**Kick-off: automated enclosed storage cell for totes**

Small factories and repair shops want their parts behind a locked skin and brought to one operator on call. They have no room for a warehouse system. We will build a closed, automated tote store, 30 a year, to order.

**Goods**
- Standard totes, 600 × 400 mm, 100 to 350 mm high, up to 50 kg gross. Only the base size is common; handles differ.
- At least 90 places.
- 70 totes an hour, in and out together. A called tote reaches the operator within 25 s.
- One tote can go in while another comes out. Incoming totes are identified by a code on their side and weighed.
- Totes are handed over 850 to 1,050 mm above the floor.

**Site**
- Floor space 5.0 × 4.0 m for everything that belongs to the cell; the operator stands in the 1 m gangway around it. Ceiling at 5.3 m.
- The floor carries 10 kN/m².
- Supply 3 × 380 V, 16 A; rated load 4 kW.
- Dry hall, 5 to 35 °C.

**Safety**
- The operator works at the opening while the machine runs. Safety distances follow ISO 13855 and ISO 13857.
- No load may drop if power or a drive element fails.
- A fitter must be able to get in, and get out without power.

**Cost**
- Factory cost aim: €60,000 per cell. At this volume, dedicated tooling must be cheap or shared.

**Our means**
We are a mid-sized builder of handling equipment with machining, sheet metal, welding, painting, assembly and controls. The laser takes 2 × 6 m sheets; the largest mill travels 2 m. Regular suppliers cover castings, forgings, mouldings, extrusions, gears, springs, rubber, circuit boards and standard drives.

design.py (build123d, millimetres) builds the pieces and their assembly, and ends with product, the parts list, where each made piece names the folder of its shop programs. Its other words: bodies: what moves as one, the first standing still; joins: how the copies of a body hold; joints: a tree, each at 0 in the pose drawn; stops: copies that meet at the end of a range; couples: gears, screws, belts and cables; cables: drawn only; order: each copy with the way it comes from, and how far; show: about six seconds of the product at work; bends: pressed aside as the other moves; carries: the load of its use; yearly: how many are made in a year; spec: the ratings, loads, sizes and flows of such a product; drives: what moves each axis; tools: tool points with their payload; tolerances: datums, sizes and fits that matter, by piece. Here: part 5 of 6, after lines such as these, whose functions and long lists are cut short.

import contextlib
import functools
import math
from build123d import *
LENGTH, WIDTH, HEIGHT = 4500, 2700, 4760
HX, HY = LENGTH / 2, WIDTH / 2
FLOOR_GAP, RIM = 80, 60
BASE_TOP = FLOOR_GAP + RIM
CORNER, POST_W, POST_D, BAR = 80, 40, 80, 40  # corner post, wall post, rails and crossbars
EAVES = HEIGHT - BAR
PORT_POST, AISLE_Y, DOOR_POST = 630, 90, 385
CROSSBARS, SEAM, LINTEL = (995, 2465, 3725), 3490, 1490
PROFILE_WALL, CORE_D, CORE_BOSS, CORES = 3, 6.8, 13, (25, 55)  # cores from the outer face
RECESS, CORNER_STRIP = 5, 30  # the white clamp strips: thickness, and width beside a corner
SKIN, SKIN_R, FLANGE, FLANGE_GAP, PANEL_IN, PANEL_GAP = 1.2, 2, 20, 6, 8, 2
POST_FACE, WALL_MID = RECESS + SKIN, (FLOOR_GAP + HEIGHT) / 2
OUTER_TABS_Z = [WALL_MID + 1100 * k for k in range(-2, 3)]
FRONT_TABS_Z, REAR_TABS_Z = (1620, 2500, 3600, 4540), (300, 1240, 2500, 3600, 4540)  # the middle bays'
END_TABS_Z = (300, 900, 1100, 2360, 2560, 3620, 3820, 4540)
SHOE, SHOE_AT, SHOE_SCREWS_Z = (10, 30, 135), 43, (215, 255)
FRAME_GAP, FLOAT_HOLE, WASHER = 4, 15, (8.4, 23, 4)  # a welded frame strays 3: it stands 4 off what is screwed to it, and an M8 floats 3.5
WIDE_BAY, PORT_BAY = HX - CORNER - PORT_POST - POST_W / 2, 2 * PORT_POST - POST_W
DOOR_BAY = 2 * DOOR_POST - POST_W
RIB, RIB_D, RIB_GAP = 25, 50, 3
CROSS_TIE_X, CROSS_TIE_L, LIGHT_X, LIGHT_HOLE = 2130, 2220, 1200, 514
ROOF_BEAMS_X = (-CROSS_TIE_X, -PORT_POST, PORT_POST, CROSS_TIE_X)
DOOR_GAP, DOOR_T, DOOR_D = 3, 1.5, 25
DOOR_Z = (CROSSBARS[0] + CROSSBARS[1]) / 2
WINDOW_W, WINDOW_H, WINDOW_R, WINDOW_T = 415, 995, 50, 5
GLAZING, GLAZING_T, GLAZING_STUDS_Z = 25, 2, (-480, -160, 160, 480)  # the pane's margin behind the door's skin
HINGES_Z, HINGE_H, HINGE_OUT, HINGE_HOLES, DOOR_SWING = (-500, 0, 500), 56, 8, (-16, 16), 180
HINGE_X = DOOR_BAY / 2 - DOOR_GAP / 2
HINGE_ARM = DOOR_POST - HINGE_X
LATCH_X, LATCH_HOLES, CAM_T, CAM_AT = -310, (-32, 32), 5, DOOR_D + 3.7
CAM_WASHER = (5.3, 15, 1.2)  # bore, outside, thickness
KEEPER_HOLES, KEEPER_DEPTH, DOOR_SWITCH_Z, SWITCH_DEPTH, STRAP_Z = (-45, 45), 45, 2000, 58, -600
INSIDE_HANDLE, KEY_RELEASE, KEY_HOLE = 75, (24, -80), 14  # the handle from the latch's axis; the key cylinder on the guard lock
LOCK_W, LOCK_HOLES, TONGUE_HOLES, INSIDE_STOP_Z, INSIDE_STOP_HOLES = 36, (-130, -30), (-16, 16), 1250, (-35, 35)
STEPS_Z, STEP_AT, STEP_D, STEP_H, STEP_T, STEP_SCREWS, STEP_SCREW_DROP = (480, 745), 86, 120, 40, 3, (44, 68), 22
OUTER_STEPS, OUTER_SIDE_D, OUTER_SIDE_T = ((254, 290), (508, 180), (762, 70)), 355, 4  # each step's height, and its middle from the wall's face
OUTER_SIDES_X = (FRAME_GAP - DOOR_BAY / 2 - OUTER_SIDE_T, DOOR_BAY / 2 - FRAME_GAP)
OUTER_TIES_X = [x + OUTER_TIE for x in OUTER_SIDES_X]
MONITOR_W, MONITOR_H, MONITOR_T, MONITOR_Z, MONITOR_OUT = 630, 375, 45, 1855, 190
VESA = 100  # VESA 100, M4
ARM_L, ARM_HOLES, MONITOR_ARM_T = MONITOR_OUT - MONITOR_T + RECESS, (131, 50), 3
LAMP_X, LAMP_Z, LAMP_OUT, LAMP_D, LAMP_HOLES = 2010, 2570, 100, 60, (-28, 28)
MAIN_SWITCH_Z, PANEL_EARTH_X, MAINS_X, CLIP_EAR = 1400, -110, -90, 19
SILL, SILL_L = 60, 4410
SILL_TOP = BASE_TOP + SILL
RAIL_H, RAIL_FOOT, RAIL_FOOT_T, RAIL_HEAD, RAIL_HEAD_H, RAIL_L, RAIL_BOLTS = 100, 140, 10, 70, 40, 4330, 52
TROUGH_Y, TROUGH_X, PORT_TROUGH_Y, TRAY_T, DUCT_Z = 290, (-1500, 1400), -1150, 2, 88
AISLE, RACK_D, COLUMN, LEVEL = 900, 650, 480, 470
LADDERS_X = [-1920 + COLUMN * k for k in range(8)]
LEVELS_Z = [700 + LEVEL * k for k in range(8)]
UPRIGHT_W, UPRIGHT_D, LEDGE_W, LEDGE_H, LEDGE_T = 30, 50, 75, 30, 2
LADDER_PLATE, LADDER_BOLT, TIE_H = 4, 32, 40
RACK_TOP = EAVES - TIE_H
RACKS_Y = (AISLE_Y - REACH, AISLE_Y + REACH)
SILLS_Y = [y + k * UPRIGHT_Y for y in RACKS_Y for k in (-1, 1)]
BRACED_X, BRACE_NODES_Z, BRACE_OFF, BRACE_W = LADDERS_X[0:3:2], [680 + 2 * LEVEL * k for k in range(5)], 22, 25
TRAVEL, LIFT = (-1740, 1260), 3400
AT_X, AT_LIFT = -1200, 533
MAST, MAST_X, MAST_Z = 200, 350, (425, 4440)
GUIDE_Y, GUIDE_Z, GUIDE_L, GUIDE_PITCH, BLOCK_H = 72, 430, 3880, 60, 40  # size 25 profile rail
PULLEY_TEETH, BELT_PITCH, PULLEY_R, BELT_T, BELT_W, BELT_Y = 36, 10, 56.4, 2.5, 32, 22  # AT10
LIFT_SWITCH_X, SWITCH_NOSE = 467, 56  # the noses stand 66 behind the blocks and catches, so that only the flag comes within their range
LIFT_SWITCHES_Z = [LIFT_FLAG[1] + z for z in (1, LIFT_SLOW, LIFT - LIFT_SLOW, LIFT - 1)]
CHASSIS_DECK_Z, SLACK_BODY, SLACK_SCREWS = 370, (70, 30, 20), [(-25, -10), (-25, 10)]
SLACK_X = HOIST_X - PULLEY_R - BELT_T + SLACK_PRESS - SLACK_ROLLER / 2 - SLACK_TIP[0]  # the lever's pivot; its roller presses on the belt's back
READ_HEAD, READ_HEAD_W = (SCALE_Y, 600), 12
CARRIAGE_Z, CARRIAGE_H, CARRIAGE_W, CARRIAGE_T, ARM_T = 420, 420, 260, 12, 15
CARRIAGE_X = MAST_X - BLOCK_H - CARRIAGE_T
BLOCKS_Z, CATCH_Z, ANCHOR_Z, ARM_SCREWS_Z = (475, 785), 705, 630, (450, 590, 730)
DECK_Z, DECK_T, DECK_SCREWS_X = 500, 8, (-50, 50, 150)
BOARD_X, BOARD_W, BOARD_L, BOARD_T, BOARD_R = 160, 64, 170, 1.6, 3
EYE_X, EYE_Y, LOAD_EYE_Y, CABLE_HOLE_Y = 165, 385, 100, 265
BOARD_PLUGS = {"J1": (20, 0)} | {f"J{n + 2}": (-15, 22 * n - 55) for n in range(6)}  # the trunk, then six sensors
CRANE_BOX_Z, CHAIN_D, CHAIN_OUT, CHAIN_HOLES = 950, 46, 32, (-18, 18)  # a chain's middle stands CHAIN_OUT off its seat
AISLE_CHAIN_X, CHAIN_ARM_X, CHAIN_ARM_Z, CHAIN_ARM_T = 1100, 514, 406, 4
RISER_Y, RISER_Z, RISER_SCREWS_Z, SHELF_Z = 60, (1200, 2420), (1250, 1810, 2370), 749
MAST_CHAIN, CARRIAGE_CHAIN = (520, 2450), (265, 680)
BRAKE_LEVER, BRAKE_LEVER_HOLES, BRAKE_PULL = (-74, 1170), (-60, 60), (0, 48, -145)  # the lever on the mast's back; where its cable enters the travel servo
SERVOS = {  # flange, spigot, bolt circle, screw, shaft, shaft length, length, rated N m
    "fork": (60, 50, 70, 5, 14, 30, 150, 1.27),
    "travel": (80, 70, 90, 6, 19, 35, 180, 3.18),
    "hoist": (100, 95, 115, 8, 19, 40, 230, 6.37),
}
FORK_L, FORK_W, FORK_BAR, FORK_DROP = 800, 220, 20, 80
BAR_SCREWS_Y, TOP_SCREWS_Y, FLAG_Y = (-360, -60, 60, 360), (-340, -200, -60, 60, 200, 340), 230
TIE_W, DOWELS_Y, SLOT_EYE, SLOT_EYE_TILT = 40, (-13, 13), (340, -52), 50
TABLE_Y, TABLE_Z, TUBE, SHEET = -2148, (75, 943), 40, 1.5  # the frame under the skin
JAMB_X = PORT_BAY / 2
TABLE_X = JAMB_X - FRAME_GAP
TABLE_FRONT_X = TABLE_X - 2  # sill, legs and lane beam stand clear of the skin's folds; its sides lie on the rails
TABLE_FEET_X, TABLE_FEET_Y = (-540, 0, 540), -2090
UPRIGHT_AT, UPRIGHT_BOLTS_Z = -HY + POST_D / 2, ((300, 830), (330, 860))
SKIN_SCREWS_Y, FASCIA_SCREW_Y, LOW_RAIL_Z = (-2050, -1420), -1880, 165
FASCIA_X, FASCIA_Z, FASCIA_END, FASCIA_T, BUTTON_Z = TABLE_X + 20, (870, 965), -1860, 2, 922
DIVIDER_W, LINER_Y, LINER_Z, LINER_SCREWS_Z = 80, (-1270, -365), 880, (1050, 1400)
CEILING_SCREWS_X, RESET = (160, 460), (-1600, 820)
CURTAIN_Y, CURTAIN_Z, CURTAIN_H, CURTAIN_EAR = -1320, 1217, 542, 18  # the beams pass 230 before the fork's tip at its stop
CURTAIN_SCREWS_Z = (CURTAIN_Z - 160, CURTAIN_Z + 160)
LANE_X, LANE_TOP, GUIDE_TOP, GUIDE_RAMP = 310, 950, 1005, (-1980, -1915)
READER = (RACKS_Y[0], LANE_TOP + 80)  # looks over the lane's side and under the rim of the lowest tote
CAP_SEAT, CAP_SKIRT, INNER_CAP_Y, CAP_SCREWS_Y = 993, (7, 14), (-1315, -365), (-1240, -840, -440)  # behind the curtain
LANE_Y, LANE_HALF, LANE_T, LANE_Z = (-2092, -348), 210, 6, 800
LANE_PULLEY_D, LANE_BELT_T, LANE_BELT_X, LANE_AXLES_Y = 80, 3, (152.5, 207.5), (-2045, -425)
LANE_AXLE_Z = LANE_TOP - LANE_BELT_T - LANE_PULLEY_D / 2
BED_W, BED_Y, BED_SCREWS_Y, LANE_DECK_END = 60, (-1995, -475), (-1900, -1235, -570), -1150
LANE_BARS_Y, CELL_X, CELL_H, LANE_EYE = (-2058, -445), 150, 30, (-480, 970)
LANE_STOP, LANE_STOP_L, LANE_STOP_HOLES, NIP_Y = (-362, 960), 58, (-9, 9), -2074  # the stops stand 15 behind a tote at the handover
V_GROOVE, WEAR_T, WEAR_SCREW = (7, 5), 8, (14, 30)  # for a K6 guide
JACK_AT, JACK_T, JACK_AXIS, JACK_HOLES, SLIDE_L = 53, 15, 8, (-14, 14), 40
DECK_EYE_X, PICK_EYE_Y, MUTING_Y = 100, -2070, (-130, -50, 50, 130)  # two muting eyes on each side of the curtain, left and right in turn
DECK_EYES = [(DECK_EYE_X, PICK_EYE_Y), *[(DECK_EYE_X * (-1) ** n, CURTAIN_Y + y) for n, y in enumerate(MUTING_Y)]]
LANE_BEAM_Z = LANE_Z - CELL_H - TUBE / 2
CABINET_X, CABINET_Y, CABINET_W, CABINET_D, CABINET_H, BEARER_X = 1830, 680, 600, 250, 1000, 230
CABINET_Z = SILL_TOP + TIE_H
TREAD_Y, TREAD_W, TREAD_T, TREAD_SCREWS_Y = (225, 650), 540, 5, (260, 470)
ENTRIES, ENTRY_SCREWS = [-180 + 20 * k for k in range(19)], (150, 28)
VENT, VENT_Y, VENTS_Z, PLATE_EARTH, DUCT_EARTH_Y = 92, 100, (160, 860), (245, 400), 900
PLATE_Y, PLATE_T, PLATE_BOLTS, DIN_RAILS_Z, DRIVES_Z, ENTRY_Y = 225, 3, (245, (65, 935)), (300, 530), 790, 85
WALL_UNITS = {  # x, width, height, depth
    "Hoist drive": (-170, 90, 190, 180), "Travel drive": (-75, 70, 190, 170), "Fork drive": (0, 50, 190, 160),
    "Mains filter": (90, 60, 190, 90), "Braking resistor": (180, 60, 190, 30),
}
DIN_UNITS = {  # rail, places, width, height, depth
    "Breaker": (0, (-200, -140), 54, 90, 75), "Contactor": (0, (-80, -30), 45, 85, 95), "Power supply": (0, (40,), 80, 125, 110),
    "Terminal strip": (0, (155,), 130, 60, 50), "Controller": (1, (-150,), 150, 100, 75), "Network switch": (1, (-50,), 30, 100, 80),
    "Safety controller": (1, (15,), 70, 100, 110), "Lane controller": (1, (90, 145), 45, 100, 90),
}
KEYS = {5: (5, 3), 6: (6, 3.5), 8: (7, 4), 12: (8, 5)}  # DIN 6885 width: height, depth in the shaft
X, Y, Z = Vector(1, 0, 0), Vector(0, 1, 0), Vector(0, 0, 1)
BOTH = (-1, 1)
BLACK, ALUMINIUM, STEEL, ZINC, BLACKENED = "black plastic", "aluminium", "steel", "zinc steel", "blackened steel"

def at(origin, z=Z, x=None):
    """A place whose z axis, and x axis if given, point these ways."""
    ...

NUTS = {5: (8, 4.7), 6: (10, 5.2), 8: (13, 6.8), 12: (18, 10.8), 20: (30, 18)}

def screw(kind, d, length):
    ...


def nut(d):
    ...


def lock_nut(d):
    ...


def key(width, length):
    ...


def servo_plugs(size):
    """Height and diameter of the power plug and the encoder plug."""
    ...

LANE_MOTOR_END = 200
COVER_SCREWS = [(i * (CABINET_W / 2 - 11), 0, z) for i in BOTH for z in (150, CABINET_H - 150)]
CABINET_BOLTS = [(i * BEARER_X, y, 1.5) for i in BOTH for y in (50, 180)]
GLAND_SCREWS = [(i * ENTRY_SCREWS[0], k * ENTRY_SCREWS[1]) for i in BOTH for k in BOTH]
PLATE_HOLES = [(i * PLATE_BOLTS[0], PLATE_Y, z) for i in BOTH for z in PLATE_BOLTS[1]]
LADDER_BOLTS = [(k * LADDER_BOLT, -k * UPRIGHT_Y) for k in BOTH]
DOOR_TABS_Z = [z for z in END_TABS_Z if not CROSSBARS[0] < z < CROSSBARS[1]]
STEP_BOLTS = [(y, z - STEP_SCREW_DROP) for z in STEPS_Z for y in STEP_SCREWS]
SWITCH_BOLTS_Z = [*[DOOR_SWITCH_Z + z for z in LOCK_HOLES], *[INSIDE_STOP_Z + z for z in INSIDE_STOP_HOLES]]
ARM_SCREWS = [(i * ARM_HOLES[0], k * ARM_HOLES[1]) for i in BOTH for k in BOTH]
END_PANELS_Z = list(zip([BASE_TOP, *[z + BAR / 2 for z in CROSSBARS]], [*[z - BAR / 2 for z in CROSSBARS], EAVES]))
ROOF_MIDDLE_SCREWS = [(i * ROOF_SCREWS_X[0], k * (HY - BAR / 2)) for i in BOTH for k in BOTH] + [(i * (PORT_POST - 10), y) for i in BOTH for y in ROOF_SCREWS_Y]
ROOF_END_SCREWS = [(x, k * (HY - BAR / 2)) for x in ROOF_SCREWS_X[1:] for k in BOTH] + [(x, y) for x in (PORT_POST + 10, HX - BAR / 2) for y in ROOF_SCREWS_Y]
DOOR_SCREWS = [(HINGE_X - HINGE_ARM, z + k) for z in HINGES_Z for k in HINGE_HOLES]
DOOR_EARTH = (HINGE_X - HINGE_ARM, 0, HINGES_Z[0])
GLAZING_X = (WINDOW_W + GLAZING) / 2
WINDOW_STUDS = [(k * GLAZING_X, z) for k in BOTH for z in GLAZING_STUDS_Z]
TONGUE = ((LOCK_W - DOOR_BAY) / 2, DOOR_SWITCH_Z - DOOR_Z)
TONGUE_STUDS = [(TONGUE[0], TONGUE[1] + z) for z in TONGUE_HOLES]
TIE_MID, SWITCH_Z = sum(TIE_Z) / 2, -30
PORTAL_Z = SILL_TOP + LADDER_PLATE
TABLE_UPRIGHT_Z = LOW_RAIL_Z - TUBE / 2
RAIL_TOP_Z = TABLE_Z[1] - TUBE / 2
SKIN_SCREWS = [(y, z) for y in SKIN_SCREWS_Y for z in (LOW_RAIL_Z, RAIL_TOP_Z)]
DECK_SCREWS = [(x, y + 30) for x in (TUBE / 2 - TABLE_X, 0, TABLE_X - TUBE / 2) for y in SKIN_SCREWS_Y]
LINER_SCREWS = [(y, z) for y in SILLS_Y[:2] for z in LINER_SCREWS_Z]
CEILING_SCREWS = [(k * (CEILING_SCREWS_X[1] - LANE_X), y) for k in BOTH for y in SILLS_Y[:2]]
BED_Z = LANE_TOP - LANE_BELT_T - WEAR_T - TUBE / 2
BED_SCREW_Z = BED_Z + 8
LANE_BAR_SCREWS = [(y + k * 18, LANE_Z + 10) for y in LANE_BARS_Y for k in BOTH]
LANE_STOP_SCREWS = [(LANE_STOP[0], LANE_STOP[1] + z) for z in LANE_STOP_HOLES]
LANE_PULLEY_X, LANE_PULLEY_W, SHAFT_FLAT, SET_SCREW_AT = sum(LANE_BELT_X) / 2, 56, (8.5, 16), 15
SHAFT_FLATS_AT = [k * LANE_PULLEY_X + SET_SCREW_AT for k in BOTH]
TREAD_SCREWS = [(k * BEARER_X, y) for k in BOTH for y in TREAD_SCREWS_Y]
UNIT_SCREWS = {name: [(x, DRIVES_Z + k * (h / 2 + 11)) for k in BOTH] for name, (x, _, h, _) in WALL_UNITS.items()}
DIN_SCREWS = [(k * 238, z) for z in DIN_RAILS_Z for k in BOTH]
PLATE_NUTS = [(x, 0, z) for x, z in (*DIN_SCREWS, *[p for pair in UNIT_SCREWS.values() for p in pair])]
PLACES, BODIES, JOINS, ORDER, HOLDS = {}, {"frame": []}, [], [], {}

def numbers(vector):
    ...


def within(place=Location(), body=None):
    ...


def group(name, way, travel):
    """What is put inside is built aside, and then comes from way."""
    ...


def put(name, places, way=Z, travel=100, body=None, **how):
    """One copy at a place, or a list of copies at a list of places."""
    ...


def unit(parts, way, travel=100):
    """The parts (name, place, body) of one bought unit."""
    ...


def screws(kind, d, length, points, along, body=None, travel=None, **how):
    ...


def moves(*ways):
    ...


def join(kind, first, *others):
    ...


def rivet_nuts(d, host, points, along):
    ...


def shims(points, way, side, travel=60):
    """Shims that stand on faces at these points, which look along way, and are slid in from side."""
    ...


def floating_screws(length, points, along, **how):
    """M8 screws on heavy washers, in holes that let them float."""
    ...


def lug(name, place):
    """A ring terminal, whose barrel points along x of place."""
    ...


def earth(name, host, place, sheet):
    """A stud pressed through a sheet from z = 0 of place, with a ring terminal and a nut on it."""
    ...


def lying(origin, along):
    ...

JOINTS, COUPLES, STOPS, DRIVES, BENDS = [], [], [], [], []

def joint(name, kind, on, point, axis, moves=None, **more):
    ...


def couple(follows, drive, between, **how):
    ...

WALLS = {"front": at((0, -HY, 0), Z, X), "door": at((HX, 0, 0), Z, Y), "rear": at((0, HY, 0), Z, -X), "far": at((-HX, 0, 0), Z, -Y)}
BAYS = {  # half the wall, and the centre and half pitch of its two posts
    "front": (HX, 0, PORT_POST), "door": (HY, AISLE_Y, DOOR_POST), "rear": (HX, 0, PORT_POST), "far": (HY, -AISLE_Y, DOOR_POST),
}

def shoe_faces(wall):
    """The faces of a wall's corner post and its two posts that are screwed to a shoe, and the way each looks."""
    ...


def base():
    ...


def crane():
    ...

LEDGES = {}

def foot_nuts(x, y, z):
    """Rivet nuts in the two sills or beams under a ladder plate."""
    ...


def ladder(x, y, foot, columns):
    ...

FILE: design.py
def portal():
    stations, y0 = (-PORT_POST, 0, PORT_POST), RACKS_Y[0]
    for x in stations:
        foot_nuts(x, y0, SILL_TOP)
    with group("portal", Z, 60):
        plates = put("Ladder plate", [Pos(x, y0, SILL_TOP) for x in stations])
        for y in SILLS_Y[:2]:
            legs = put("Portal leg", [Pos(x, y, PORTAL_Z) for x in stations])
            for plate, leg in zip(plates, legs):
                join("weld", plate, leg)
            beam = HOLDS[y, LINTEL + TUBE] = put("Portal beam", lying((0, y, LINTEL + TUBE / 2), X))
            join("weld", beam, *legs)
        join("weld", put("Inner lane beam", lying((0, SILLS_Y[1] - TUBE / 2 - 40, LANE_BEAM_Z), X), -Y), *legs)
    screws("Cap", 8, 20, [(x + u, y0 + v, PORTAL_Z) for x in stations for u, v in LADDER_BOLTS], -Z, travel=120)
    for k in BOTH:
        with within(Pos(k * LANE_X, 0, LINTEL)):
            put("Port ceiling", Location(), -Z, 80)
            screws("Button", 4, 6, [(x, y, -SKIN) for x, y in CEILING_SCREWS], Z)
        for face, way in ((k * TUBE / 2, k * X), (k * (PORT_POST - TUBE / 2), -k * X)):
            put("Reader liner" if face < -LANE_X else "Liner", Pos(face + way.X * SKIN / 2, 0, 0), way, 20)
            screws("Tapping", 4.2, 9.5, [(face + way.X * SKIN, y, z) for y, z in LINER_SCREWS], -way)
    with within(at((TUBE / 2 - PORT_POST, *READER), -X, Y)):
        put("Code reader", Location(), Z, 10)
        screws("Button", 4, 8, [(k * 27, 0, -SKIN) for k in BOTH], Z)


def racks():
    for y in RACKS_Y:
        front = y < 0
        columns = {x + COLUMN / 2: LEVELS_Z[2 * (front and abs(x + COLUMN / 2) < 2 * COLUMN) :] for x in LADDERS_X[:-1]}
        for x in LADDERS_X:
            ladder(x, y, LINTEL + TUBE if front and abs(x) < PORT_POST else SILL_TOP, columns)
        for u, v in LADDER_BOLTS:
            with group(f"top tie {y + v:g}", Z, 100):
                tie = HOLDS[y + v, EAVES] = put("Top tie", lying((0, y + v, RACK_TOP + TIE_H / 2), X))
                rivet_nuts(8, tie, [(x + u, y + v, RACK_TOP) for x in LADDERS_X], Z)
                rivet_nuts(8, tie, [(x, y + v, EAVES) for x in ROOF_BEAMS_X], -Z)
        screws("Cap", 8, 20, [(x + u, y + v, RACK_TOP - LADDER_PLATE) for x in LADDERS_X for u, v in LADDER_BOLTS], Z)
        way = -Y if front else Y
        face = y + way.Y * RACK_D / 2
        for n, (z0, z1) in enumerate(zip(BRACE_NODES_Z, BRACE_NODES_Z[1:])):
            ends = Vector(BRACED_X[n % 2], face, z0 + BRACE_OFF), Vector(BRACED_X[1 - n % 2], face, z1 - BRACE_OFF)
            put("Brace", at(ends[0], ends[1] - ends[0], way.cross(ends[1] - ends[0])), way, 20)
            screws("Cap", 8, 16, [p - way * 2 for p in ends], way, path=moves(-way * (UPRIGHT_D + 20), -Z * 120, -X * 3 * COLUMN))
            put(nut(8), [at(p + way * 2, way) for p in ends], way, 20)
    light = Vector(LIGHT_X, SILLS_Y[2] - SILL / 2, RACK_TOP + TIE_H / 2)
    rivet_nuts(4, HOLDS[SILLS_Y[2], EAVES], [light + X * k * LIGHT_HOLE for k in BOTH], Y)
    put("Aisle light", at(light, Z, -X), -Y, 20)
    screws("Cap", 4, 12, [light + Vector(k * LIGHT_HOLE, -3, 0) for k in BOTH], Y)


def cabinet():
    bearers = [CABINET_X + k * BEARER_X for k in BOTH]
    for y in SILLS_Y[2:]:
        rivet_nuts(8, HOLDS[y, SILL_TOP], [(x, y, SILL_TOP) for x in bearers], -Z)
    for x, bearer in zip(bearers, put("Cabinet bearer", [lying((x, RACKS_Y[1], SILL_TOP + TIE_H / 2), Y) for x in bearers])):
        rivet_nuts(8, bearer, [(x, CABINET_Y + y, CABINET_Z) for _, y, _ in CABINET_BOLTS[:2]], -Z)
        rivet_nuts(6, bearer, [(x, y, CABINET_Z) for y in TREAD_SCREWS_Y], -Z)
    screws("Cap", 8, 20, [(x, y, SILL_TOP + 4) for x in bearers for y in SILLS_Y[2:]], -Z, travel=TIE_H + 25)
    with within(Pos(CABINET_X, CABINET_Y, CABINET_Z)):
        shell = put("Cabinet", Location())
        screws("Cap", 8, 16, CABINET_BOLTS, -Z)
        put("Cable entry", Pos(0, ENTRY_Y, 1.5), Z, 30)
        screws("Cap", 4, 12, [(x, ENTRY_Y + y, 7.5) for x, y in GLAND_SCREWS], -Z)
        with group("mounting plate", -Y, 260), within(Pos(0, PLATE_Y, 0)):
            plate = put("Mounting plate", Location(), Y)
            rivet_nuts(5, plate, PLATE_NUTS, Y)
            earth("plate earth", plate, at((PLATE_EARTH[0], PLATE_T, PLATE_EARTH[1]), -Y, -X), PLATE_T)
            rails = put("Din rail", [Pos(0, 0, z) for z in DIN_RAILS_Z], -Y, 20)
            screws("Button", 5, 12, [(x, -1, z) for x, z in DIN_SCREWS], Y)
            for name, (x, *_) in WALL_UNITS.items():
                put(name, Pos(x, 0, DRIVES_Z), -Y, 20)
            screws("Button", 5, 12, [(x, -3, z) for pair in UNIT_SCREWS.values() for x, z in pair], Y)
            for name, (rail, places, *_) in DIN_UNITS.items():
                join("snap", rails[rail], *put(name, [Pos(x, 0, DIN_RAILS_Z[rail]) for x in places], -Y, 20))
        screws("Cap", 8, 12, PLATE_HOLES, Y, travel=CABINET_D + 20)
        for k, name, z in zip(BOTH, ("Cabinet fan", "Outlet filter"), VENTS_Z):
            join("snap", shell, put(name, at((k * CABINET_W / 2, VENT_Y, z), k * X, Y), k * X, 50))
        put("Cabinet cover", Location(), -Y, 20)
        screws("Button", 6, 10, [(x, -2, z) for x, _, z in COVER_SCREWS], Y)
    with within(Pos(CABINET_X, 0, CABINET_Z)):
        put("Tread plate", Location(), Z, 30)
        screws("Button", 6, 16, [(x, y, TREAD_T) for x, y in TREAD_SCREWS], -Z)


def panel(name, x, z0, rib=None, ribs=()):
    with group(f"{name} {len(PLACES.get(name, [])) + 1}", -Y, RIB_D + 20) if rib else within():
        sheet = HOLDS[name] = put(name, Pos(x, RECESS, z0), -Y, FLANGE + 20)
        if rib:
            join("glue", sheet, *put(rib, [lying((x, POST_FACE, z + RIB / 2), X) for z in ribs], Y, 10))
        if name == "Monitor panel":
            join("glue", sheet, put("Monitor rib", lying((0, POST_FACE, MONITOR_Z), X), Y, 10))


def crossbar(name, x, z, bay):
    put(name, lying((x, 0, z), X), -Y, 60)
    for k in BOTH:
        seat = Vector(x + k * (bay / 2 + POST_W), CORES[0], z)
        put("Heavy washer", at(seat, k * X), k * X, 10)  # spreads the screw's pull along the post's cross web
        screws("Button", 8, 60, [seat + k * X * WASHER[2]], -k * X)


def steps():
    """Between the hatch's posts."""
    for k, n in zip(BOTH, (1, 2)):
        rivet_nuts(6, HOLDS["door", n], [(k * DOOR_BAY / 2, y, z) for y, z in STEP_BOLTS], k * X)
    put("Step", [at((0, STEP_AT, z), Y, X) for z in STEPS_Z], -Y, 200)
    for k in BOTH:
        shims([(k * DOOR_BAY / 2, y, z) for y, z in STEP_BOLTS], -k * X, -Z, 45)
        screws("Cap", 6, 20, [(k * (DOOR_BAY / 2 - FRAME_GAP - STEP_T), y, z) for y, z in STEP_BOLTS], k * X, path=moves(-k * X * 25, -Z * 50, -Y * 120))


def outer_steps():
    """Stand on the floor before the hatch, tied to the base; they come off before the sill panel."""
    t, half, mid = OUTER_SIDE_T, DOOR_BAY / 2 - FRAME_GAP, FLOOR_GAP + RIM / 2
    seats = [(y - STEP_AT - out, z - STEP_SCREW_DROP) for z, out in OUTER_STEPS for y in STEP_SCREWS]
    rivet_nuts(8, HOLDS["hatch end"], [(x, 0, mid) for x in OUTER_TIES_X], Y)
    with group("outer steps", -Y, 100):
        put("Step", [at((0, -out, z), Y, X) for z, out in OUTER_STEPS])
        for k, x in zip(BOTH, OUTER_SIDES_X):
            put("Outer step side", Pos(x, 0, 0), k * X, 50)
            screws("Button", 6, 16, [(k * (half + t), y, z) for y, z in seats], -k * X)
            put(lock_nut(6), [at((k * (half - STEP_T), y, z), -k * X) for y, z in seats], -k * X, 12)
    floating_screws(25, [(x, -t, mid) for x in OUTER_TIES_X], Y)


def wall_frame():
    """Posts, crossbars, top rails and roof beams; all but the last two come from the face."""
    kinds = {"front": ("Port post",) * 2, "door": ("Latch post", "Hinge post"), "rear": ("Rear post",) * 2, "far": ("End post",) * 2}
    for wall, place in WALLS.items():
        half, mid, spread = BAYS[wall]
        feet = [Pos(-half, 0, FLOOR_GAP), *[Pos(mid + k * spread, 0, BASE_TOP) for k in BOTH]]
        with within(place):
            for n, (name, foot, (x, way)) in enumerate(zip(("Corner post", *kinds[wall]), feet, shoe_faces(wall))):
                seats = [Vector(x, SHOE_AT, z) for z in SHOE_SCREWS_Z]
                with group(f"{wall} post {n}", -Y, 100):
                    HOLDS[wall, n] = put(name, foot)
                    rivet_nuts(8, HOLDS[wall, n], seats, -way)
                shims(seats, way, Y)
                floating_screws(35, [p + way * (FRAME_GAP + SHOE[0]) for p in seats], -way)
            if wall == "front":
                crossbar("Lintel", 0, LINTEL + BAR / 2, PORT_BAY)
            for z in CROSSBARS if half == HY else ():
                crossbar("Crossbar", mid, z, DOOR_BAY)
    with within(WALLS["door"] * Pos(AISLE_Y, 0, 0)):
        steps()
    seat = EAVES + PROFILE_WALL
    for wall, place in WALLS.items():
        half, mid, spread = BAYS[wall]
        with within(place):
            put("Long top rail" if half == HX else "End top rail", lying((0, 0, EAVES + BAR / 2), X))
            screws("Cap", 8, 25, [(mid + k * spread, CORES[0], seat) for k in BOTH], -Z)
            for k in BOTH:
                screws("Cap", 8, 25, [(k * (half - CORNER + PROFILE_WALL), CORES[0], EAVES + BAR / 2)], -k * X, travel=CORNER + 30)
    put("Top guide rail", at((0, AISLE_Y, EAVES), X, Z), Z, 150)
    for name, x in (("Roof beam", PORT_POST), ("Cross tie", CROSS_TIE_X)):
        put(name, [lying((k * x + BAR / 2, 0, EAVES + BAR / 2), Y) for k in BOTH])
        screws("Cap", 8, 12, [(k * x, AISLE_Y + i * RAIL_BOLTS, seat) for k in BOTH for i in BOTH], -Z)
        screws("Cap", 8, 20, [(k * x, y, seat) for k in BOTH for y in SILLS_Y], -Z)
    screws("Cap", 8, 25, [(i * PORT_POST, k * (HY - CORES[1]), seat) for i in BOTH for k in BOTH], -Z)


def cladding():
    """Each panel is set in from the face and comes out the same way, once the strips at its two edges are off."""
    strips = {
        "front": (("Port strip",) * 2, FRONT_TABS_Z), "door": (("Latch strip", "Hinge strip"), DOOR_TABS_Z),
        "rear": (("Rear strip",) * 2, REAR_TABS_Z), "far": (("End strip",) * 2, END_TABS_Z),
    }
    for wall, place in WALLS.items():
        (half, mid, spread), (names, tabs) = BAYS[wall], strips[wall]
        left, right = ((k * (half - CORNER + spread + POST_W / 2) + mid) / 2 for k in BOTH)
        with within(place):
            if half == HX:
                name, z0 = ("Monitor panel", LINTEL + BAR) if wall == "front" else ("Rear panel", BASE_TOP)
                panel(name, 0, z0, "Middle rib", tabs[1:-1])
                panel("Wide panel", left, BASE_TOP, "Wide rib", OUTER_TABS_Z[1:-1])
                panel("Lamp panel" if wall == "front" else "Wide panel", right, BASE_TOP, "Wide rib", OUTER_TABS_Z[1:-1])
            else:
                for name, (z0, _) in zip(("Sill panel", "Blank panel", "Middle panel", "Head panel"), END_PANELS_Z):
                    if (wall, name) != ("door", "Blank panel"):
                        panel(name, mid, z0)
                for x, (side, rib) in zip((left, right), (("Front", "End rib"), ("Rear", "Narrow rib"))[:: 1 if wall == "door" else -1]):
                    panel(f"{side} lower panel", x, BASE_TOP, rib, OUTER_TABS_Z[1:3])
                    panel(f"{side} upper panel", x, SEAM)
            seats = []
            for k, name in zip(BOTH, names):
                put(name, Pos(mid + k * spread, RECESS / 2, BASE_TOP), -Y, 20)
                put("Corner strip", at((k * (half - CORNER + CORNER_STRIP / 2), RECESS / 2, WALL_MID), -k * Z, -k * X), -Y, 20)
                seats += [(mid + k * spread, 0, z) for z in (*OUTER_TABS_Z, *tabs)] + [(k * (half - CORNER + POST_W / 2), 0, z) for z in OUTER_TABS_Z]
            put("Strip screw", [at(p, -Y) for p in seats], -Y, 16)


def roof():
    for name, way, points in (("Middle roof", X, ROOF_MIDDLE_SCREWS), ("End roof", X, ROOF_END_SCREWS), ("End roof", -X, ROOF_END_SCREWS)):
        with within(at((0, 0, HEIGHT), Z, way)):
            put(name, Location(), Z, 20)
            screws("Tapping", 4.2, 9.5, [(x, y, SKIN) for x, y in points], -Z)


def belt_jack():
    """Outside a lane's side, at the idler's stud: a screw pushes the idler along x to tension its belt."""
    put("Idler slide", Location(), Z, 35)
    put(lock_nut(12), Pos(0, 0, JACK_T), Z, 20)
    put("Jack block", Pos(-JACK_AT, 0, 0), Z, 20)
    screws("Cap", 5, 20, [(-JACK_AT, v, JACK_T) for v in JACK_HOLES], -Z)
    put(nut(6), at((-JACK_AT - 8, 0, JACK_AXIS), -X, Y), -X, 20)
    screws("Hexagon", 6, 60, [(-SLIDE_L / 2 - 60, 0, JACK_AXIS)], X)

def lane(name, weighs):
    y0, y1 = LANE_AXLES_Y
    with within(at((0, y0, LANE_AXLE_Z), X, Z)):
        with within(body=name):
            shaft = put("Lane shaft", Location(), X)
            put(key(6, 50), Pos(10 - KEYS[6][1], 0, 0), X, 10)
        motor = unit([("Lane gearmotor", Location(), None), ("Lane gearmotor output", Location(), name)], Z, 280)
        pulleys = [put("Lane pulley", Pos(0, 0, k * LANE_PULLEY_X), k * Z, 100, name) for k in BOTH]
        put(screw("Set", 8, 20), [at((SHAFT_FLAT[0] + 20, 0, z), X) for z in SHAFT_FLATS_AT], X, 35, name)
        joint(name, "hinge", "frame", (0, 0, 0), Z)
    DRIVES.append({"joint": name, "by": motor, "rated": 20, "peak": 30, "speed": 360, "brake": False})
    put("Lane bar", [lying((0, y, LANE_Z + 10), X) for y in LANE_BARS_Y], -Z, 30)
    screws("Cap", 6, 30, [(k * 20, LANE_BARS_Y[0], LANE_Z) for k in BOTH], Z)
    for k, pulley in zip(BOTH, pulleys):
        face, body = k * (LANE_HALF + LANE_T), f"{name} {'left' if k < 0 else 'right'} idler"
        with group(body, k * X, 40):
            bed = put("Slider bed", lying((k * (LANE_HALF - BED_W / 2), BED_Y[0], BED_Z), Y))
            rivet_nuts(6, bed, [(k * LANE_HALF, y, BED_SCREW_Z) for y in BED_SCREWS_Y], -k * X)
            rivet_nuts(6, bed, [(k * (LANE_HALF - BED_W), y, BED_SCREW_Z) for y in BED_SCREWS_Y[:2]], k * X)
            with within(lying((k * LANE_PULLEY_X, BED_Y[0], BED_Z + TUBE / 2), Y)):
                rivet_nuts(5, bed, [(0, *WEAR_SCREW)], X)
                put("Wear strip", Location(), -Z, BED_Y[1] - BED_Y[0] + 10)
                screws("Countersunk", 5, 20, [(-WEAR_T, *WEAR_SCREW)], X)
            with within(Pos(k * (LANE_HALF + LANE_T / 2), 0, 0)):
                side = put("Lane side", Location(), k * X, 10)
                join("clamp", side, put("Guide cap", Location(), Z, 60))
            put("Inner guide cap", at((k * LANE_HALF, sum(INNER_CAP_Y) / 2, CAP_SEAT), -k * Y, k * X), Z, 30)
            screws("Button", 5, 12, [(face + k * CAP_SKIRT[0], y, CAP_SEAT - CAP_SKIRT[1] / 2) for y in CAP_SCREWS_Y], -k * X)
            screws("Button", 6, 20, [(face, y, BED_SCREW_Z) for y in BED_SCREWS_Y], -k * X)
            put("Lane stop", at((k * (LANE_HALF - LANE_STOP_L / 2), *LANE_STOP), X, Y), -k * X, 20)
            screws("Cap", 6, 20, [(face, y, z) for y, z in LANE_STOP_SCREWS], -k * X)
            spindle = at((k * LANE_HALF, y1, LANE_AXLE_Z), -k * X)
            _, roller = unit([("Idler stud", spindle, None), ("Idler roller", spindle, body)], -k * X, 30)
            with within(at((face, y1, LANE_AXLE_Z), k * X, Y)):
                belt_jack()
            if k > 0:
                put("Photo eye", at((face, *LANE_EYE), X, Y), X, 10)
                screws("Countersunk", 3, 10, [(LANE_HALF, LANE_EYE[0] + i * 12, LANE_EYE[1]) for i in BOTH], X)
        screws("Cap", 6, 20, [(face, y, z) for y, z in LANE_BAR_SCREWS], -k * X)
        seat = at((face, y0, LANE_AXLE_Z), k * X, Z)
        join("clamp", shaft, unit([("Flange bearing", seat, None), ("Flange bearing ring", seat, name)], k * X, 30)[1])
        screws("Cap", 6, 16, [(face + k * 10, y0 + i * 35, LANE_AXLE_Z) for i in BOTH], -k * X)
        belt = put("Lane belt", at((k * LANE_PULLEY_X, y0, LANE_AXLE_Z), X, Y), in_place="wound")
        joint(body, "hinge", "frame", (k * LANE_PULLEY_X, y1, LANE_AXLE_Z), X)
        couple(body, name, (roller, pulley), belt=belt)
    with group(f"{name} deck", Z, 50):
        top = LANE_TOP - LANE_BELT_T
        put("Lane deck", Location())
        put("Photo eye", [at((x, y, top - SHEET), -Z, Y) for x, y in DECK_EYES], -Z, 20)
        screws("Button", 3, 6, [(x, y + k * 12, top) for x, y in DECK_EYES for k in BOTH], -Z)
    for k in BOTH:
        screws("Button", 6, 16, [(k * (LANE_HALF - BED_W - SHEET), y, BED_SCREW_Z) for y in BED_SCREWS_Y[:2]], k * X)
    if weighs:
        put("Load cell", [Pos(k * CELL_X, y, LANE_Z - CELL_H) for k in BOTH for y in LANE_BARS_Y], -Z, 15)


def table():
    edge, front, under = TABLE_X - TUBE / 2, TABLE_Y + TUBE / 2, LANE_BEAM_Z - TUBE / 2
    with group("table frame", -Y, 120):
        sill = put("Table sill", lying((0, TABLE_Y + 40, TABLE_Z[0] + TUBE / 2), X))
        legs = put("Table leg", [Pos(k * (TABLE_FRONT_X - TUBE / 2), front, TABLE_Z[0] + TUBE) for k in (-1, 0, 1)])
        join("weld", sill, *legs)
        join("weld", put("Outer lane beam", lying((0, TABLE_Y + TUBE + 40, LANE_BEAM_Z), X), Y), *legs)
        rails = [put("Table rail", [lying((k * edge, TABLE_Y + TUBE, z), Y) for z in ((RAIL_TOP_Z, LOW_RAIL_Z) if k else (RAIL_TOP_Z,))], Y) for k in (-1, 0, 1)]
        sides = put("Table upright", [Pos(k * edge, UPRIGHT_AT, TABLE_UPRIGHT_Z) for k in BOTH], Y)
        beam = put("Table beam", lying((0, UPRIGHT_AT, LANE_BEAM_Z), X), Y)
        divider = put("Divider", Pos(0, UPRIGHT_AT, LANE_BEAM_Z + TUBE / 2), Y)
        join("weld", beam, *sides, divider)
        for leg, rear, pair in zip(legs, (sides[0], divider, sides[1]), rails):
            for rail in pair:
                join("weld", rail, leg, rear)
        for k, (top, *low) in zip((-1, 0, 1), rails):
            rivet_nuts(5, top, [(k * edge, y + 30, TABLE_Z[1]) for y in SKIN_SCREWS_Y], -Z)
            if k:
                rivet_nuts(5, top, [(k * TABLE_X, y, RAIL_TOP_Z) for y in (*SKIN_SCREWS_Y, FASCIA_SCREW_Y)], -k * X)
                rivet_nuts(5, low[0], [(k * TABLE_X, y, LOW_RAIL_Z) for y in SKIN_SCREWS_Y], -k * X)
        for k, side, holes in zip(BOTH, sides, UPRIGHT_BOLTS_Z):
            rivet_nuts(6, side, [(k * TABLE_X, UPRIGHT_AT, z) for z in holes], -k * X)
        rivet_nuts(5, beam, [(k * 212, UPRIGHT_AT, under) for k in BOTH], Z)
        rivet_nuts(12, sill, [(x, TABLE_FEET_Y, TABLE_Z[0]) for x in TABLE_FEET_X], Z)
        put(nut(12), [Pos(x, TABLE_FEET_Y, TABLE_Z[0] - NUTS[12][1]) for x in TABLE_FEET_X], -Z, 20)
        put("Table foot", [Pos(x, TABLE_FEET_Y, 0) for x in TABLE_FEET_X], -Z, 60)
        put("Port box", at((0, UPRIGHT_AT, under), -Z, Y), -Z, 20)
        screws("Cap", 5, 12, [(k * 212, UPRIGHT_AT, under - 3) for k in BOTH], Z)
    for k, holes in zip(BOTH, UPRIGHT_BOLTS_Z):
        shims([(k * TABLE_X, UPRIGHT_AT, z) for z in holes], k * X, -Y)
        screws("Cap", 6, 20, [(k * (JAMB_X + PROFILE_WALL), UPRIGHT_AT, z) for z in holes], -k * X, path=moves(k * X * (POST_W + 20), Y * POST_D, Z * HEIGHT))
    for k, name in zip(BOTH, ("lane in", "lane out")):
        with within(Pos(k * LANE_X, 0, 0)):
            seats = [(i * CELL_X, y) for i in BOTH for y in LANE_BARS_Y]
            if k > 0:
                put("Lane spacer", [Pos(x, y, LANE_Z - CELL_H) for x, y in seats], Z, 20)
            with group(name, -Y, 1900):
                lane(name, k < 0)
            for y, out in zip(LANE_BARS_Y, ([-Y * 140], [])):
                floating_screws(16 if k < 0 else 50, [(i * CELL_X, y, under + TUBE - 3) for i in BOTH], Z, path=moves(-Z * (TUBE + 55), *out))
    for k, post in zip(BOTH, (HOLDS["front", 1], HOLDS["front", 2])):
        for host, x, way in ((divider, k * DIVIDER_W / 2, k), (post, k * JAMB_X, -k)):
            seats = [Vector(x, CURTAIN_Y + CURTAIN_EAR, z) for z in CURTAIN_SCREWS_Z]
            rivet_nuts(4, host, seats, -way * X)
            put("Light curtain", at((x, CURTAIN_Y, CURTAIN_Z), way * Z, way * X), -Y, 80)
            screws("Button", 4, 12, [p + way * 3 * X for p in seats], -way * X)
    put("Table top", Pos(0, 0, TABLE_Z[1]), -Y, 900)
    screws("Button", 5, 12, [(x, y, TABLE_Z[1] + SHEET) for x, y in DECK_SCREWS], -Z)
    put("Table skin", Location(), -Y, 850)
    for k in BOTH:
        screws("Button", 5, 12, [(k * (TABLE_X + SHEET), y, z) for y, z in SKIN_SCREWS], -k * X)
    put("Fascia", Location(), -Y, 320)
    for k in BOTH:
        put("Fascia spacer", at((k * (TABLE_X + SHEET), FASCIA_SCREW_Y, RAIL_TOP_Z), k * X), Z, 60)
        screws("Button", 5, 30, [(k * FASCIA_X, FASCIA_SCREW_Y, RAIL_TOP_Z)], -k * X)
    put("Button nut", [at((k * LANE_X, TABLE_Y, BUTTON_Z), Y) for k in BOTH], -Z, 60)
    put("Stop button", [at((k * LANE_X, TABLE_Y - SHEET - FASCIA_T, BUTTON_Z), -Y) for k in BOTH], -Y, 40)
    put("Button nut", at((-TABLE_X, *RESET), X), -Z, 60)
    put("Reset switch", at((-TABLE_X - SHEET, *RESET), -X), -X, 40)


def door():
    edge, latch_post, hinge_post = -DOOR_BAY / 2, HOLDS["door", 1], HOLDS["door", 2]
    with within(Pos(0, 0, -DOOR_Z)):
        rivet_nuts(5, latch_post, [(edge, SWITCH_DEPTH, z) for z in SWITCH_BOLTS_Z], -X)
        unit([(name, Pos(edge, SWITCH_DEPTH, DOOR_SWITCH_Z), None) for name in ("Door switch", "Key release")], X, 20)
        screws("Cap", 5, 45, [(edge + LOCK_W, SWITCH_DEPTH, DOOR_SWITCH_Z + z) for z in LOCK_HOLES], -X)
        put("Inside stop", Pos(edge, SWITCH_DEPTH, INSIDE_STOP_Z), X, 20)
        screws("Cap", 5, 40, [(edge + 30, SWITCH_DEPTH, INSIDE_STOP_Z + z) for z in INSIDE_STOP_HOLES], -X)
    rivet_nuts(5, latch_post, [(edge, KEEPER_DEPTH, z) for z in KEEPER_HOLES], -X)
    keeper = put("Keeper", at((edge, DOOR_D, 0), -Z, Y), X, 20)
    screws("Button", 5, 12, [(edge + 3, KEEPER_DEPTH, z) for z in KEEPER_HOLES], -X)
    with within(at((-edge, KEEPER_DEPTH, STRAP_Z), -X, -Z)):
        rivet_nuts(5, hinge_post, [(0, 0, 0)], -Z)
        lug("post earth", Location())
        screws("Button", 5, 12, [(0, 0, 1)], -Z)
    with group("door", -Y, 80), within(body="door"):
        leaf = put("Door", Location(), Y)
        join("press", leaf, *put("Clinch nut", [at((x, DOOR_T, z), Y) for x, z in DOOR_SCREWS], Y, 10))
        earth("door earth", leaf, at(DOOR_EARTH, Y, -X), DOOR_T)
        join("press", leaf, *put("Door stud", [at((x, 0, z), Y) for x, z in (*WINDOW_STUDS, *TONGUE_STUDS)], -Y, 17))
        put("Window", Pos(0, DOOR_T, 0), Y, 30)
        put("Glazing strip", [Pos(k * GLAZING_X, DOOR_T + WINDOW_T + GLAZING_T / 2, 0) for k in BOTH], Y, 30)
        put("Door tongue", Pos(TONGUE[0], DOOR_T, TONGUE[1]), Y, 30)
        for studs, y in ((WINDOW_STUDS, WINDOW_T + GLAZING_T), (TONGUE_STUDS, 2.5)):
            put(lock_nut(5), [at((x, DOOR_T + y, z), Y, Z) for x, z in studs], Y, 14)
        with within(Pos(LATCH_X, 0, 0)):
            catch = unit([("Latch body", Location(), None), ("Latch knob", Location(), "latch")], -Y, 40)
            screws("Button", 4, 6, [(0, DOOR_T, z) for z in LATCH_HOLES], -Y)
            joint("latch", "hinge", "door", (0, 0, 0), Y, range=[0, 90], holds_by=catch)
    with within(Pos(LATCH_X, 0, 0), "latch"):
        put("Latch cam", Pos(0, CAM_AT, 0), Y, 10)
        put("Cam washer", at((0, CAM_AT + CAM_T, 0), Y), Y, 10)
        screws("Button", 5, 10, [(0, CAM_AT + CAM_T + CAM_WASHER[2], 0)], -Y)
        put("Inside handle", at((INSIDE_HANDLE, CAM_AT + CAM_T, 0), Y), Y, 10)
    for z in HINGES_Z:
        unit([("Hinge post leaf", Pos(HINGE_X, -HINGE_OUT, z), None), ("Hinge door leaf", Pos(HINGE_X, -HINGE_OUT, z), "door")], -Y, 20)
    screws("Button", 5, 20, [(x + 2 * HINGE_ARM, -5, z) for x, z in DOOR_SCREWS], Y)
    screws("Button", 5, 10, [(x, -5, z) for x, z in DOOR_SCREWS], Y, "door")
    joint("door", "hinge", "frame", (HINGE_X, -HINGE_OUT, 0), Z, range=[0, DOOR_SWING], after={"latch": 90}, holds_by="hand")
    STOPS.append({"joint": "door", "at": 0, "between": [leaf, keeper]})


def fittings():
    with within(WALLS["front"] * Pos(0, RECESS, 0)):
        put("Grommet", at((0, 0, MONITOR_Z), Y), -Y, 10)
        with group("monitor", -Y, 30), within(Pos(0, 0, MONITOR_Z)):
            join("glue", *unit([(name, Pos(0, -ARM_L, 0), None) for name in ("Monitor", "Monitor screen")], -Y))
            rivet_nuts(6, put("Monitor arm", Location(), Y, 30), [(u, 0, v) for u, v in ARM_SCREWS], -Y)
            screws("Button", 4, 10, [(i * VESA / 2, MONITOR_ARM_T - ARM_L, k * VESA / 2) for i in BOTH for k in BOTH], -Y)
        screws("Button", 6, 16, [(u, SKIN + 2, MONITOR_Z + v) for u, v in ARM_SCREWS], -Y, path=moves(Y * 80, Z * HEIGHT))
        unit([(name, Pos(LAMP_X, 0, LAMP_Z), None) for name in ("Signal light", "Signal lens")], -Y, 20)
        screws("Button", 5, 8, [(LAMP_X, SKIN, LAMP_Z + z) for z in LAMP_HOLES], -Y)
    with within(WALLS["rear"] * Pos(0, RECESS, MAIN_SWITCH_Z)):
        put("Main switch", Location(), -Y, 80)
        earth("panel earth", HOLDS["Rear panel"], at((PANEL_EARTH_X, 0, 0), Y, X), SKIN)
        screws("Button", 5, 8, [(k * 34, SKIN, k * 34) for k in BOTH], -Y, path=moves(Y * 80, Z * HEIGHT))
    with within(WALLS["door"] * Pos(AISLE_Y, 0, DOOR_Z)):
        door()
    with within(WALLS["door"] * Pos(AISLE_Y, 0, 0)):
        outer_steps()


def totes():
    """A part of the stock, and one tote on the fork."""
    for n, ((x, y, z), ledges) in enumerate(LEDGES.items()):
        if n % 5 == 2 and x not in (AT_X, AT_X + COLUMN, SHOW_SLOT[0]):
            join("rests", put("Tote", Pos(x, y, z), path=moves(Z * 20, Y * (AISLE_Y - y))), *ledges)
    join("rests", put("Tote", Pos(HOLDS["tool"][1]), Z, 20, "fork top"), *HOLDS["pads"])


SHOW_SLOT = (720, LEVELS_Z[6])
base()
with within(Pos(AT_X, AISLE_Y, 0), "crane"):
    crane()
portal()
racks()
cabinet()
totes()
wall_frame()
cladding()
table()
fittings()
roof()


# ======== Cables

CABLES = []
POWER, SIGNAL, CORD, EARTH, DIRECT = "#e8720c rubber", "#3f9a4a rubber", "#5d6064 rubber", "#a9c23a rubber", "#2a4fa8 rubber"


def leg(body, *points):
    """Corners of a cable on one body; on the crane and its carriage, in their own sizes."""
    shift = {"frame": (0, 0, 0), "door": (0, 0, 0), "crane": (AT_X, AISLE_Y, 0), "carriage": (AT_X, AISLE_Y, AT_LIFT)}[body]
    return [(body, Vector(p) + shift, None) for p in points]


def fixed(*points):
    return leg("frame", *points)


def cable(d, finish, corners):
    """A cable through these corners, each rounded to four diameters or to the radius that it names."""
    points = [p for _, p, _ in corners]
    ways = [(b - a).normalized() for a, b in zip(points, points[1:])]
    through = [(corners[0][0], points[0], ways[0])]
    for k, (body, point, radius) in enumerate(corners[1:-1], 1):
        room = min((point - points[i]).length * (0.98 if i in (0, len(ways)) else 0.49) for i in (k - 1, k + 1))
        back = min(room, (radius or 4 * d) * math.tan(math.radians(ways[k - 1].get_angle(ways[k]) / 2)))
        through += [(body, point - ways[k - 1] * back, ways[k - 1]), (body, point + ways[k] * back, ways[k])][back < 0.1 :]
    through.append((corners[-1][0], points[-1], ways[-1]))
    CABLES.append({"d": d, "finish": finish, "through": [[body, numbers(p), numbers(way)] for body, p, way in through]})


def terminal(name, top=False, dx=0, n=0, y=None):
    """Where a wire meets a unit of the cabinet."""
    if name in WALL_UNITS:
        x, _, h, d = WALL_UNITS[name]
        z = DRIVES_Z
    else:
        rail, places, _, h, d = DIN_UNITS[name]
        x, z = places[n], DIN_RAILS_Z[rail]
    return Vector(CABINET_X + x + dx, CABINET_Y + (y or PLATE_Y - 0.6 * d), CABINET_Z + z + (h if top else -h) / 2)


DUCT_FLOOR = DUCT_Z + TRAY_T + 8


def outlet(entry, end):
    """From a terminal down through an entry into the duct; gives the corners and the cable's lane in the duct."""
    x, y = CABINET_X + ENTRIES[entry], CABINET_Y + ENTRY_Y
    low = end.Z - (45 if end.Z > CABINET_Z + DIN_RAILS_Z[0] else 70)
    jog = [(end.X, end.Y, low), (x, y, low - 30)] if abs(end.Y - y) > 1 else []
    return fixed(end, *jog, (x, y, DUCT_FLOOR)), x


def drive_outlet(entry, name):
    return outlet(entry, terminal(name, dx=ENTRIES[entry] - WALL_UNITS[name][0], y=ENTRY_Y))


def strip_outlet(entry):
    return outlet(entry, terminal("Terminal strip", dx=ENTRIES[entry] / 3))


def aisle_chain(u, v):
    """The way through the travel chain, u to the side of its middle and v toward the inside of its bend."""
    low, high = BASE_TOP + TRAY_T + CHAIN_OUT + v, CHAIN_ARM_Z - CHAIN_OUT - v
    y, radius = TROUGH_Y + u, (high - low) / 2
    tip = CHAIN_ARM_X - 250 - (AT_X - TRAVEL[0]) / 2 + v
    bend = [(body, p, radius) for body, p, _ in leg("crane", (tip, y, low), (tip, y, high))]
    return fixed((AISLE_CHAIN_X - 40, AISLE_Y + y, low)) + bend + leg("crane", (CHAIN_ARM_X - 40, y, high))


def mast_chain(u, v):
    """The way through the lift chain, which hangs from the middle of the mast."""
    (x0, z0), (x1, z1), y = MAST_CHAIN, CARRIAGE_CHAIN, CARRIAGE_W / 2 + CHAIN_OUT + u
    bottom = z1 - 220 + AT_LIFT / 2 + v
    bend = [(body, p, (x0 - x1) / 2 - v) for body, p, _ in leg("crane", (x0 - v, y, bottom), (x1 + v, y, bottom))]
    return leg("crane", (x0 - v, y, z0 - 40)) + bend + leg("carriage", (x1 + v, y, z1 - 40))


def to_crane(start, u, v):
    """From the cabinet to behind the mast; gives the corners, and the last of them in the crane's sizes."""
    (corners, x), y = start, AISLE_Y + TROUGH_Y + u
    chain, riser = aisle_chain(u, v), Vector(CHAIN_ARM_X + 190 + v, TROUGH_Y + u, CHAIN_ARM_Z - CHAIN_OUT - v)
    return corners + fixed((x, y + 130, DUCT_FLOOR), (x, y, chain[0][1].Z)) + chain + leg("crane", riser), riser


def to_carriage(u, v):
    """Up the mast's back, through the lift chain and over the carriage's arm."""
    y, top = CARRIAGE_W / 2 + CHAIN_OUT + u, MAST_CHAIN[1] + 130 + v
    x = MAST_X + MAST + 22 + v
    riser = [(x, RISER_Y + u, z + k * 40) for k, z in zip(BOTH, RISER_Z)]
    return leg("crane", *riser, (x + 70, y, top), (MAST_CHAIN[0] - v, y, top)) + mast_chain(u, v) + leg("carriage", (CARRIAGE_CHAIN[0] + v, y, 830 + u))


def plug(size, n):
    """The mouth of a servo's power (0) or encoder (1) plug, in the sizes of the body that carries it."""
    place = PLACES[f"{size.capitalize()} servo"][0] * Pos(SERVOS[size][0] / 2 + 22, 0, servo_plugs(size)[n][0])
    return place.position - Vector(AT_X, AISLE_Y, AT_LIFT * (size == "fork"))


def crane_cables():
    lanes = iter([(13 * math.cos(math.radians(a)), 13 * math.sin(math.radians(a))) for a in range(0, 360, 60)])
    for size, entries, thick in (("hoist", (0, 1), 12), ("travel", (4, 5), 10), ("fork", (8, 9), 9)):
        for n, (entry, d, finish) in enumerate(zip(entries, (thick, 8), (POWER, SIGNAL))):
            corners, riser = to_crane(drive_outlet(entry, f"{size.capitalize()} drive"), *next(lanes))
            end = plug(size, n)
            if size == "fork":
                y, x = 25 + 20 * n, CARRIAGE_CHAIN[0] - 9
                corners += leg("crane", (riser.X, riser.Y, 800)) + to_carriage(9 - 18 * n, -9)
                corners += leg("carriage", (x, y, corners[-1][1].Z - AT_LIFT), (x, y, 450), (end.X + 120, y, 450), (end.X, 0, 450), end)
            else:
                z, y = 760 + 16 * entry / 2 + 8 * n, -330 - 16 * n
                corners += leg("crane", (riser.X, riser.Y, z), (riser.X, y, z), (end.X, y, end.Z + 90), (end.X, y, end.Z), end)
            cable(d, finish, corners)
    back, under, over = MAST_X + MAST + 30, CRANE_BOX_Z - 70, CRANE_BOX_Z + 70
    corners, riser = to_crane(outlet(7, terminal("Safety controller", dx=-28)), 0, 0)
    cable(8, CORD, corners + leg("crane", (riser.X, riser.Y, 700), (back + 15, 30, 790), (back + 15, 30, under)))
    board = DECK_Z + DECK_T + 10 + BOARD_T + 7.7
    x = CARRIAGE_CHAIN[0] + 9
    cable(8, CORD, leg("crane", (back, 40, over), (back, 40, over + 60)) + to_carriage(9, 9) + leg("carriage", (x, 0, 839), (x, 0, 600), (BOARD_X + BOARD_PLUGS["J1"][0], 0, 600), (BOARD_X + BOARD_PLUGS["J1"][0], 0, board)))
    catch = Vector(MAST_X - 22, GUIDE_Y + 54, CATCH_Z)
    cable(5, CORD, leg("crane", (back, 15, over), (back, 15, over + 60)) + to_carriage(-9, 9) + leg("carriage", (catch.X, catch.Y + 27, 821), catch + Y * 27, catch))
    other, front, z = Vector(catch.X, -catch.Y, CATCH_Z), CARRIAGE_X - 8, BLOCKS_Z[1]
    cable(5, CORD, leg("carriage", other, other - Y * 27, (other.X, other.Y - 27, z), (front, other.Y - 27, z), (front, catch.Y + 20, z), (catch.X, catch.Y + 20, z), (catch.X, catch.Y - 16, z - 35), (catch.X, catch.Y - 16, CATCH_Z + 16)))
    head = Vector(catch.X, READ_HEAD[0] + READ_HEAD_W / 2, READ_HEAD[1])
    cable(5, SIGNAL, leg("crane", (back, -10, over), (back, -10, over + 60)) + to_carriage(0, 0) + leg("carriage", (head.X, head.Y + 70, 830), head + Y * 70, head))
    for n, z in enumerate(LIFT_SWITCHES_Z):
        x, y, (end, turn) = back - 20 + 8 * n, -MAST / 2 - 6, (over, over + 45) if n else (under, under - 45)
        cable(5, CORD, leg("crane", (LIFT_SWITCH_X + 14, y, z), (back - 70, y, z), (x, y - 8, z if n else turn), *[(x, -40, z)][not n :], (x, -40, turn), (x, -40, end)))
    for k in BOTH:
        tail = Vector(SLACK_X - SLACK_BODY[0], k * BELT_Y, CHASSIS_DECK_Z - 6)
        cable(5, CORD, leg("crane", tail, tail - X * 30, (tail.X - 30, k * 52, tail.Z), (back - 5, k * 52, tail.Z), (back - 5, k * 52, under)))

    def to_board(name, rise, *corners):
        x, y = BOARD_X + BOARD_PLUGS[name][0], BOARD_PLUGS[name][1]
        cable(4, CORD, leg("carriage", *corners, (x, y, board + rise), (x, y, board)))

    below, fork_z = DECK_Z - 14, DECK_Z + DECK_T + FORK_DROP
    for k, overhang, slot_eye in zip(BOTH, ("J3", "J6"), ("J2", "J7")):
        hole, tail = k * CABLE_HOLE_Y, Vector(-FORK_W / 2 - 6, k * (SLOT_EYE[0] - 9), fork_z + SLOT_EYE[1] - 11)
        to_board(overhang, 45, (EYE_X + 4, k * (EYE_Y - 6), below), (EYE_X + 4, hole, below - 6), (EYE_X + 4, hole, board + 45), (EYE_X - 20, k * 170, board + 45))
        to_board(slot_eye, 35, tail, (tail.X - 4, tail.Y - k * 32, below), (EYE_X - 4, hole, below), (EYE_X - 4, hole, board + 35), (EYE_X - 25, k * 190, board + 35))
    switch = Vector(FORK_W / 2 + 12, FLAG_Y, fork_z + SWITCH_Z + 20)
    to_board("J4", switch.Z - board, switch, switch + X * 24)
    to_board("J5", 25, (EYE_X + 17, LOAD_EYE_Y, below), (EYE_X + 42, LOAD_EYE_Y, below), (EYE_X + 42, LOAD_EYE_Y - 30, board + 25))
    for way in (aisle_chain, mast_chain):
        cable(CHAIN_D, BLACK, way(0, 0))
    pull = (PLACES["Travel servo"][0] * Pos(*BRAKE_PULL)).position - Vector(AT_X, AISLE_Y, 0)
    x, (y, z) = MAST_X + MAST + 24, BRAKE_LEVER  # the Bowden cable of the travel brake's release
    cable(6, "black rubber", [(body, p, 80) for body, p, _ in leg("crane", (x, y, z - 40), (x, y, 740), (pull.X, pull.Y, 740), pull)])


def port_cables():
    low, box = LANE_BEAM_Z - 170, LANE_BEAM_Z - TUBE / 2 - 70

    def into_box(x, row=0):
        y = UPRIGHT_AT + 35 * row
        return fixed((x, y, low), (x, y, box))

    def from_cabinet(start, lane, x):
        (corners, duct), y, z = start, PORT_TROUGH_Y + 25 * lane, BASE_TOP + TRAY_T + 8
        return corners + fixed((duct, y + 130, DUCT_FLOOR), (duct, y, z), (x, y, z), (x, y, low))

    cable(12, CORD, from_cabinet(strip_outlet(17), -2, 170) + into_box(170))
    cable(6, SIGNAL, from_cabinet(outlet(6, terminal("Network switch")), -1, 140) + into_box(140))
    for n, (k, entry) in enumerate(zip(BOTH, (13, 16))):
        x, motor = k * LANE_X, Vector(k * LANE_X, LANE_AXLES_Y[0] + LANE_MOTOR_END, LANE_AXLE_Z - 42)
        cable(9, POWER, from_cabinet(outlet(entry, terminal("Lane controller", n=n)), n, x) + fixed((x, motor.Y + 70, low), motor + Y * 70, motor))
        cable(5, CORD, fixed((x, TABLE_Y + 22, BUTTON_Z - 10), (x, TABLE_Y + 22, low), (k * 110, TABLE_Y + 300, low)) + into_box(k * 110, -1))
        for across, socket in ((DIVIDER_W / 2 + 10, 150), (JAMB_X - 10, 185)):
            bar = Vector(k * across, CURTAIN_Y + 8, CURTAIN_Z - CURTAIN_H / 2 + 12)
            cable(6, CORD, fixed(bar, bar + Y * 80, (bar.X, bar.Y + 80, low)) + into_box(k * socket, 1))
        for (u, y), (socket, row) in zip(DECK_EYES, ((150, -1), (168, -1), (186, -1), (100, 1), (118, 1))):
            eye = Vector(x + u, y, LANE_TOP - LANE_BELT_T - SHEET - 20)
            behind_bar = [eye - Z * 70, eye + Vector(0, 70, -70)] if y == PICK_EYE_Y else []
            foot = (behind_bar or [eye])[-1]
            cable(4, CORD, fixed(eye, *behind_bar, (foot.X, foot.Y, low - 10)) + into_box(k * socket, row))
        eye = Vector(x + LANE_HALF + LANE_T + 10, LANE_EYE[0] - 17, LANE_EYE[1])
        cable(4, CORD, fixed(eye, eye - Y * 40, (eye.X, eye.Y - 40, low), (60 + 15 * k, PORT_TROUGH_Y + 100, low)) + into_box(60 + 15 * k, 1))
        for i, y, row in zip((1, -1), LANE_BARS_Y, BOTH):
            cell = Vector(k * CELL_X - LANE_X, y + i * 20, LANE_Z - CELL_H / 2)
            cable(4, CORD, fixed(cell, cell + Y * i * 60, (cell.X, cell.Y + i * 60, low)) + into_box(15 * k - 60, row))
    reader = Vector(TUBE / 2 - PORT_POST - 22, READER[0] - 35, READER[1])
    cable(6, SIGNAL, fixed(reader, reader - Y * 50, (reader.X, reader.Y - 50, low), (-45, SILLS_Y[0] + 40, low)) + into_box(-30, 1))
    reset = Vector(34 - TABLE_X, *RESET)
    cable(5, CORD, fixed(reset, reset + X * 25, (reset.X + 25, reset.Y, low)) + into_box(-130, -1))
    behind = LINER_Y[0] + 90
    cable(10, CORD, fixed((0, RECESS - HY - ARM_L, MONITOR_Z), (0, behind, MONITOR_Z), (0, behind, low)) + into_box(0, -1))
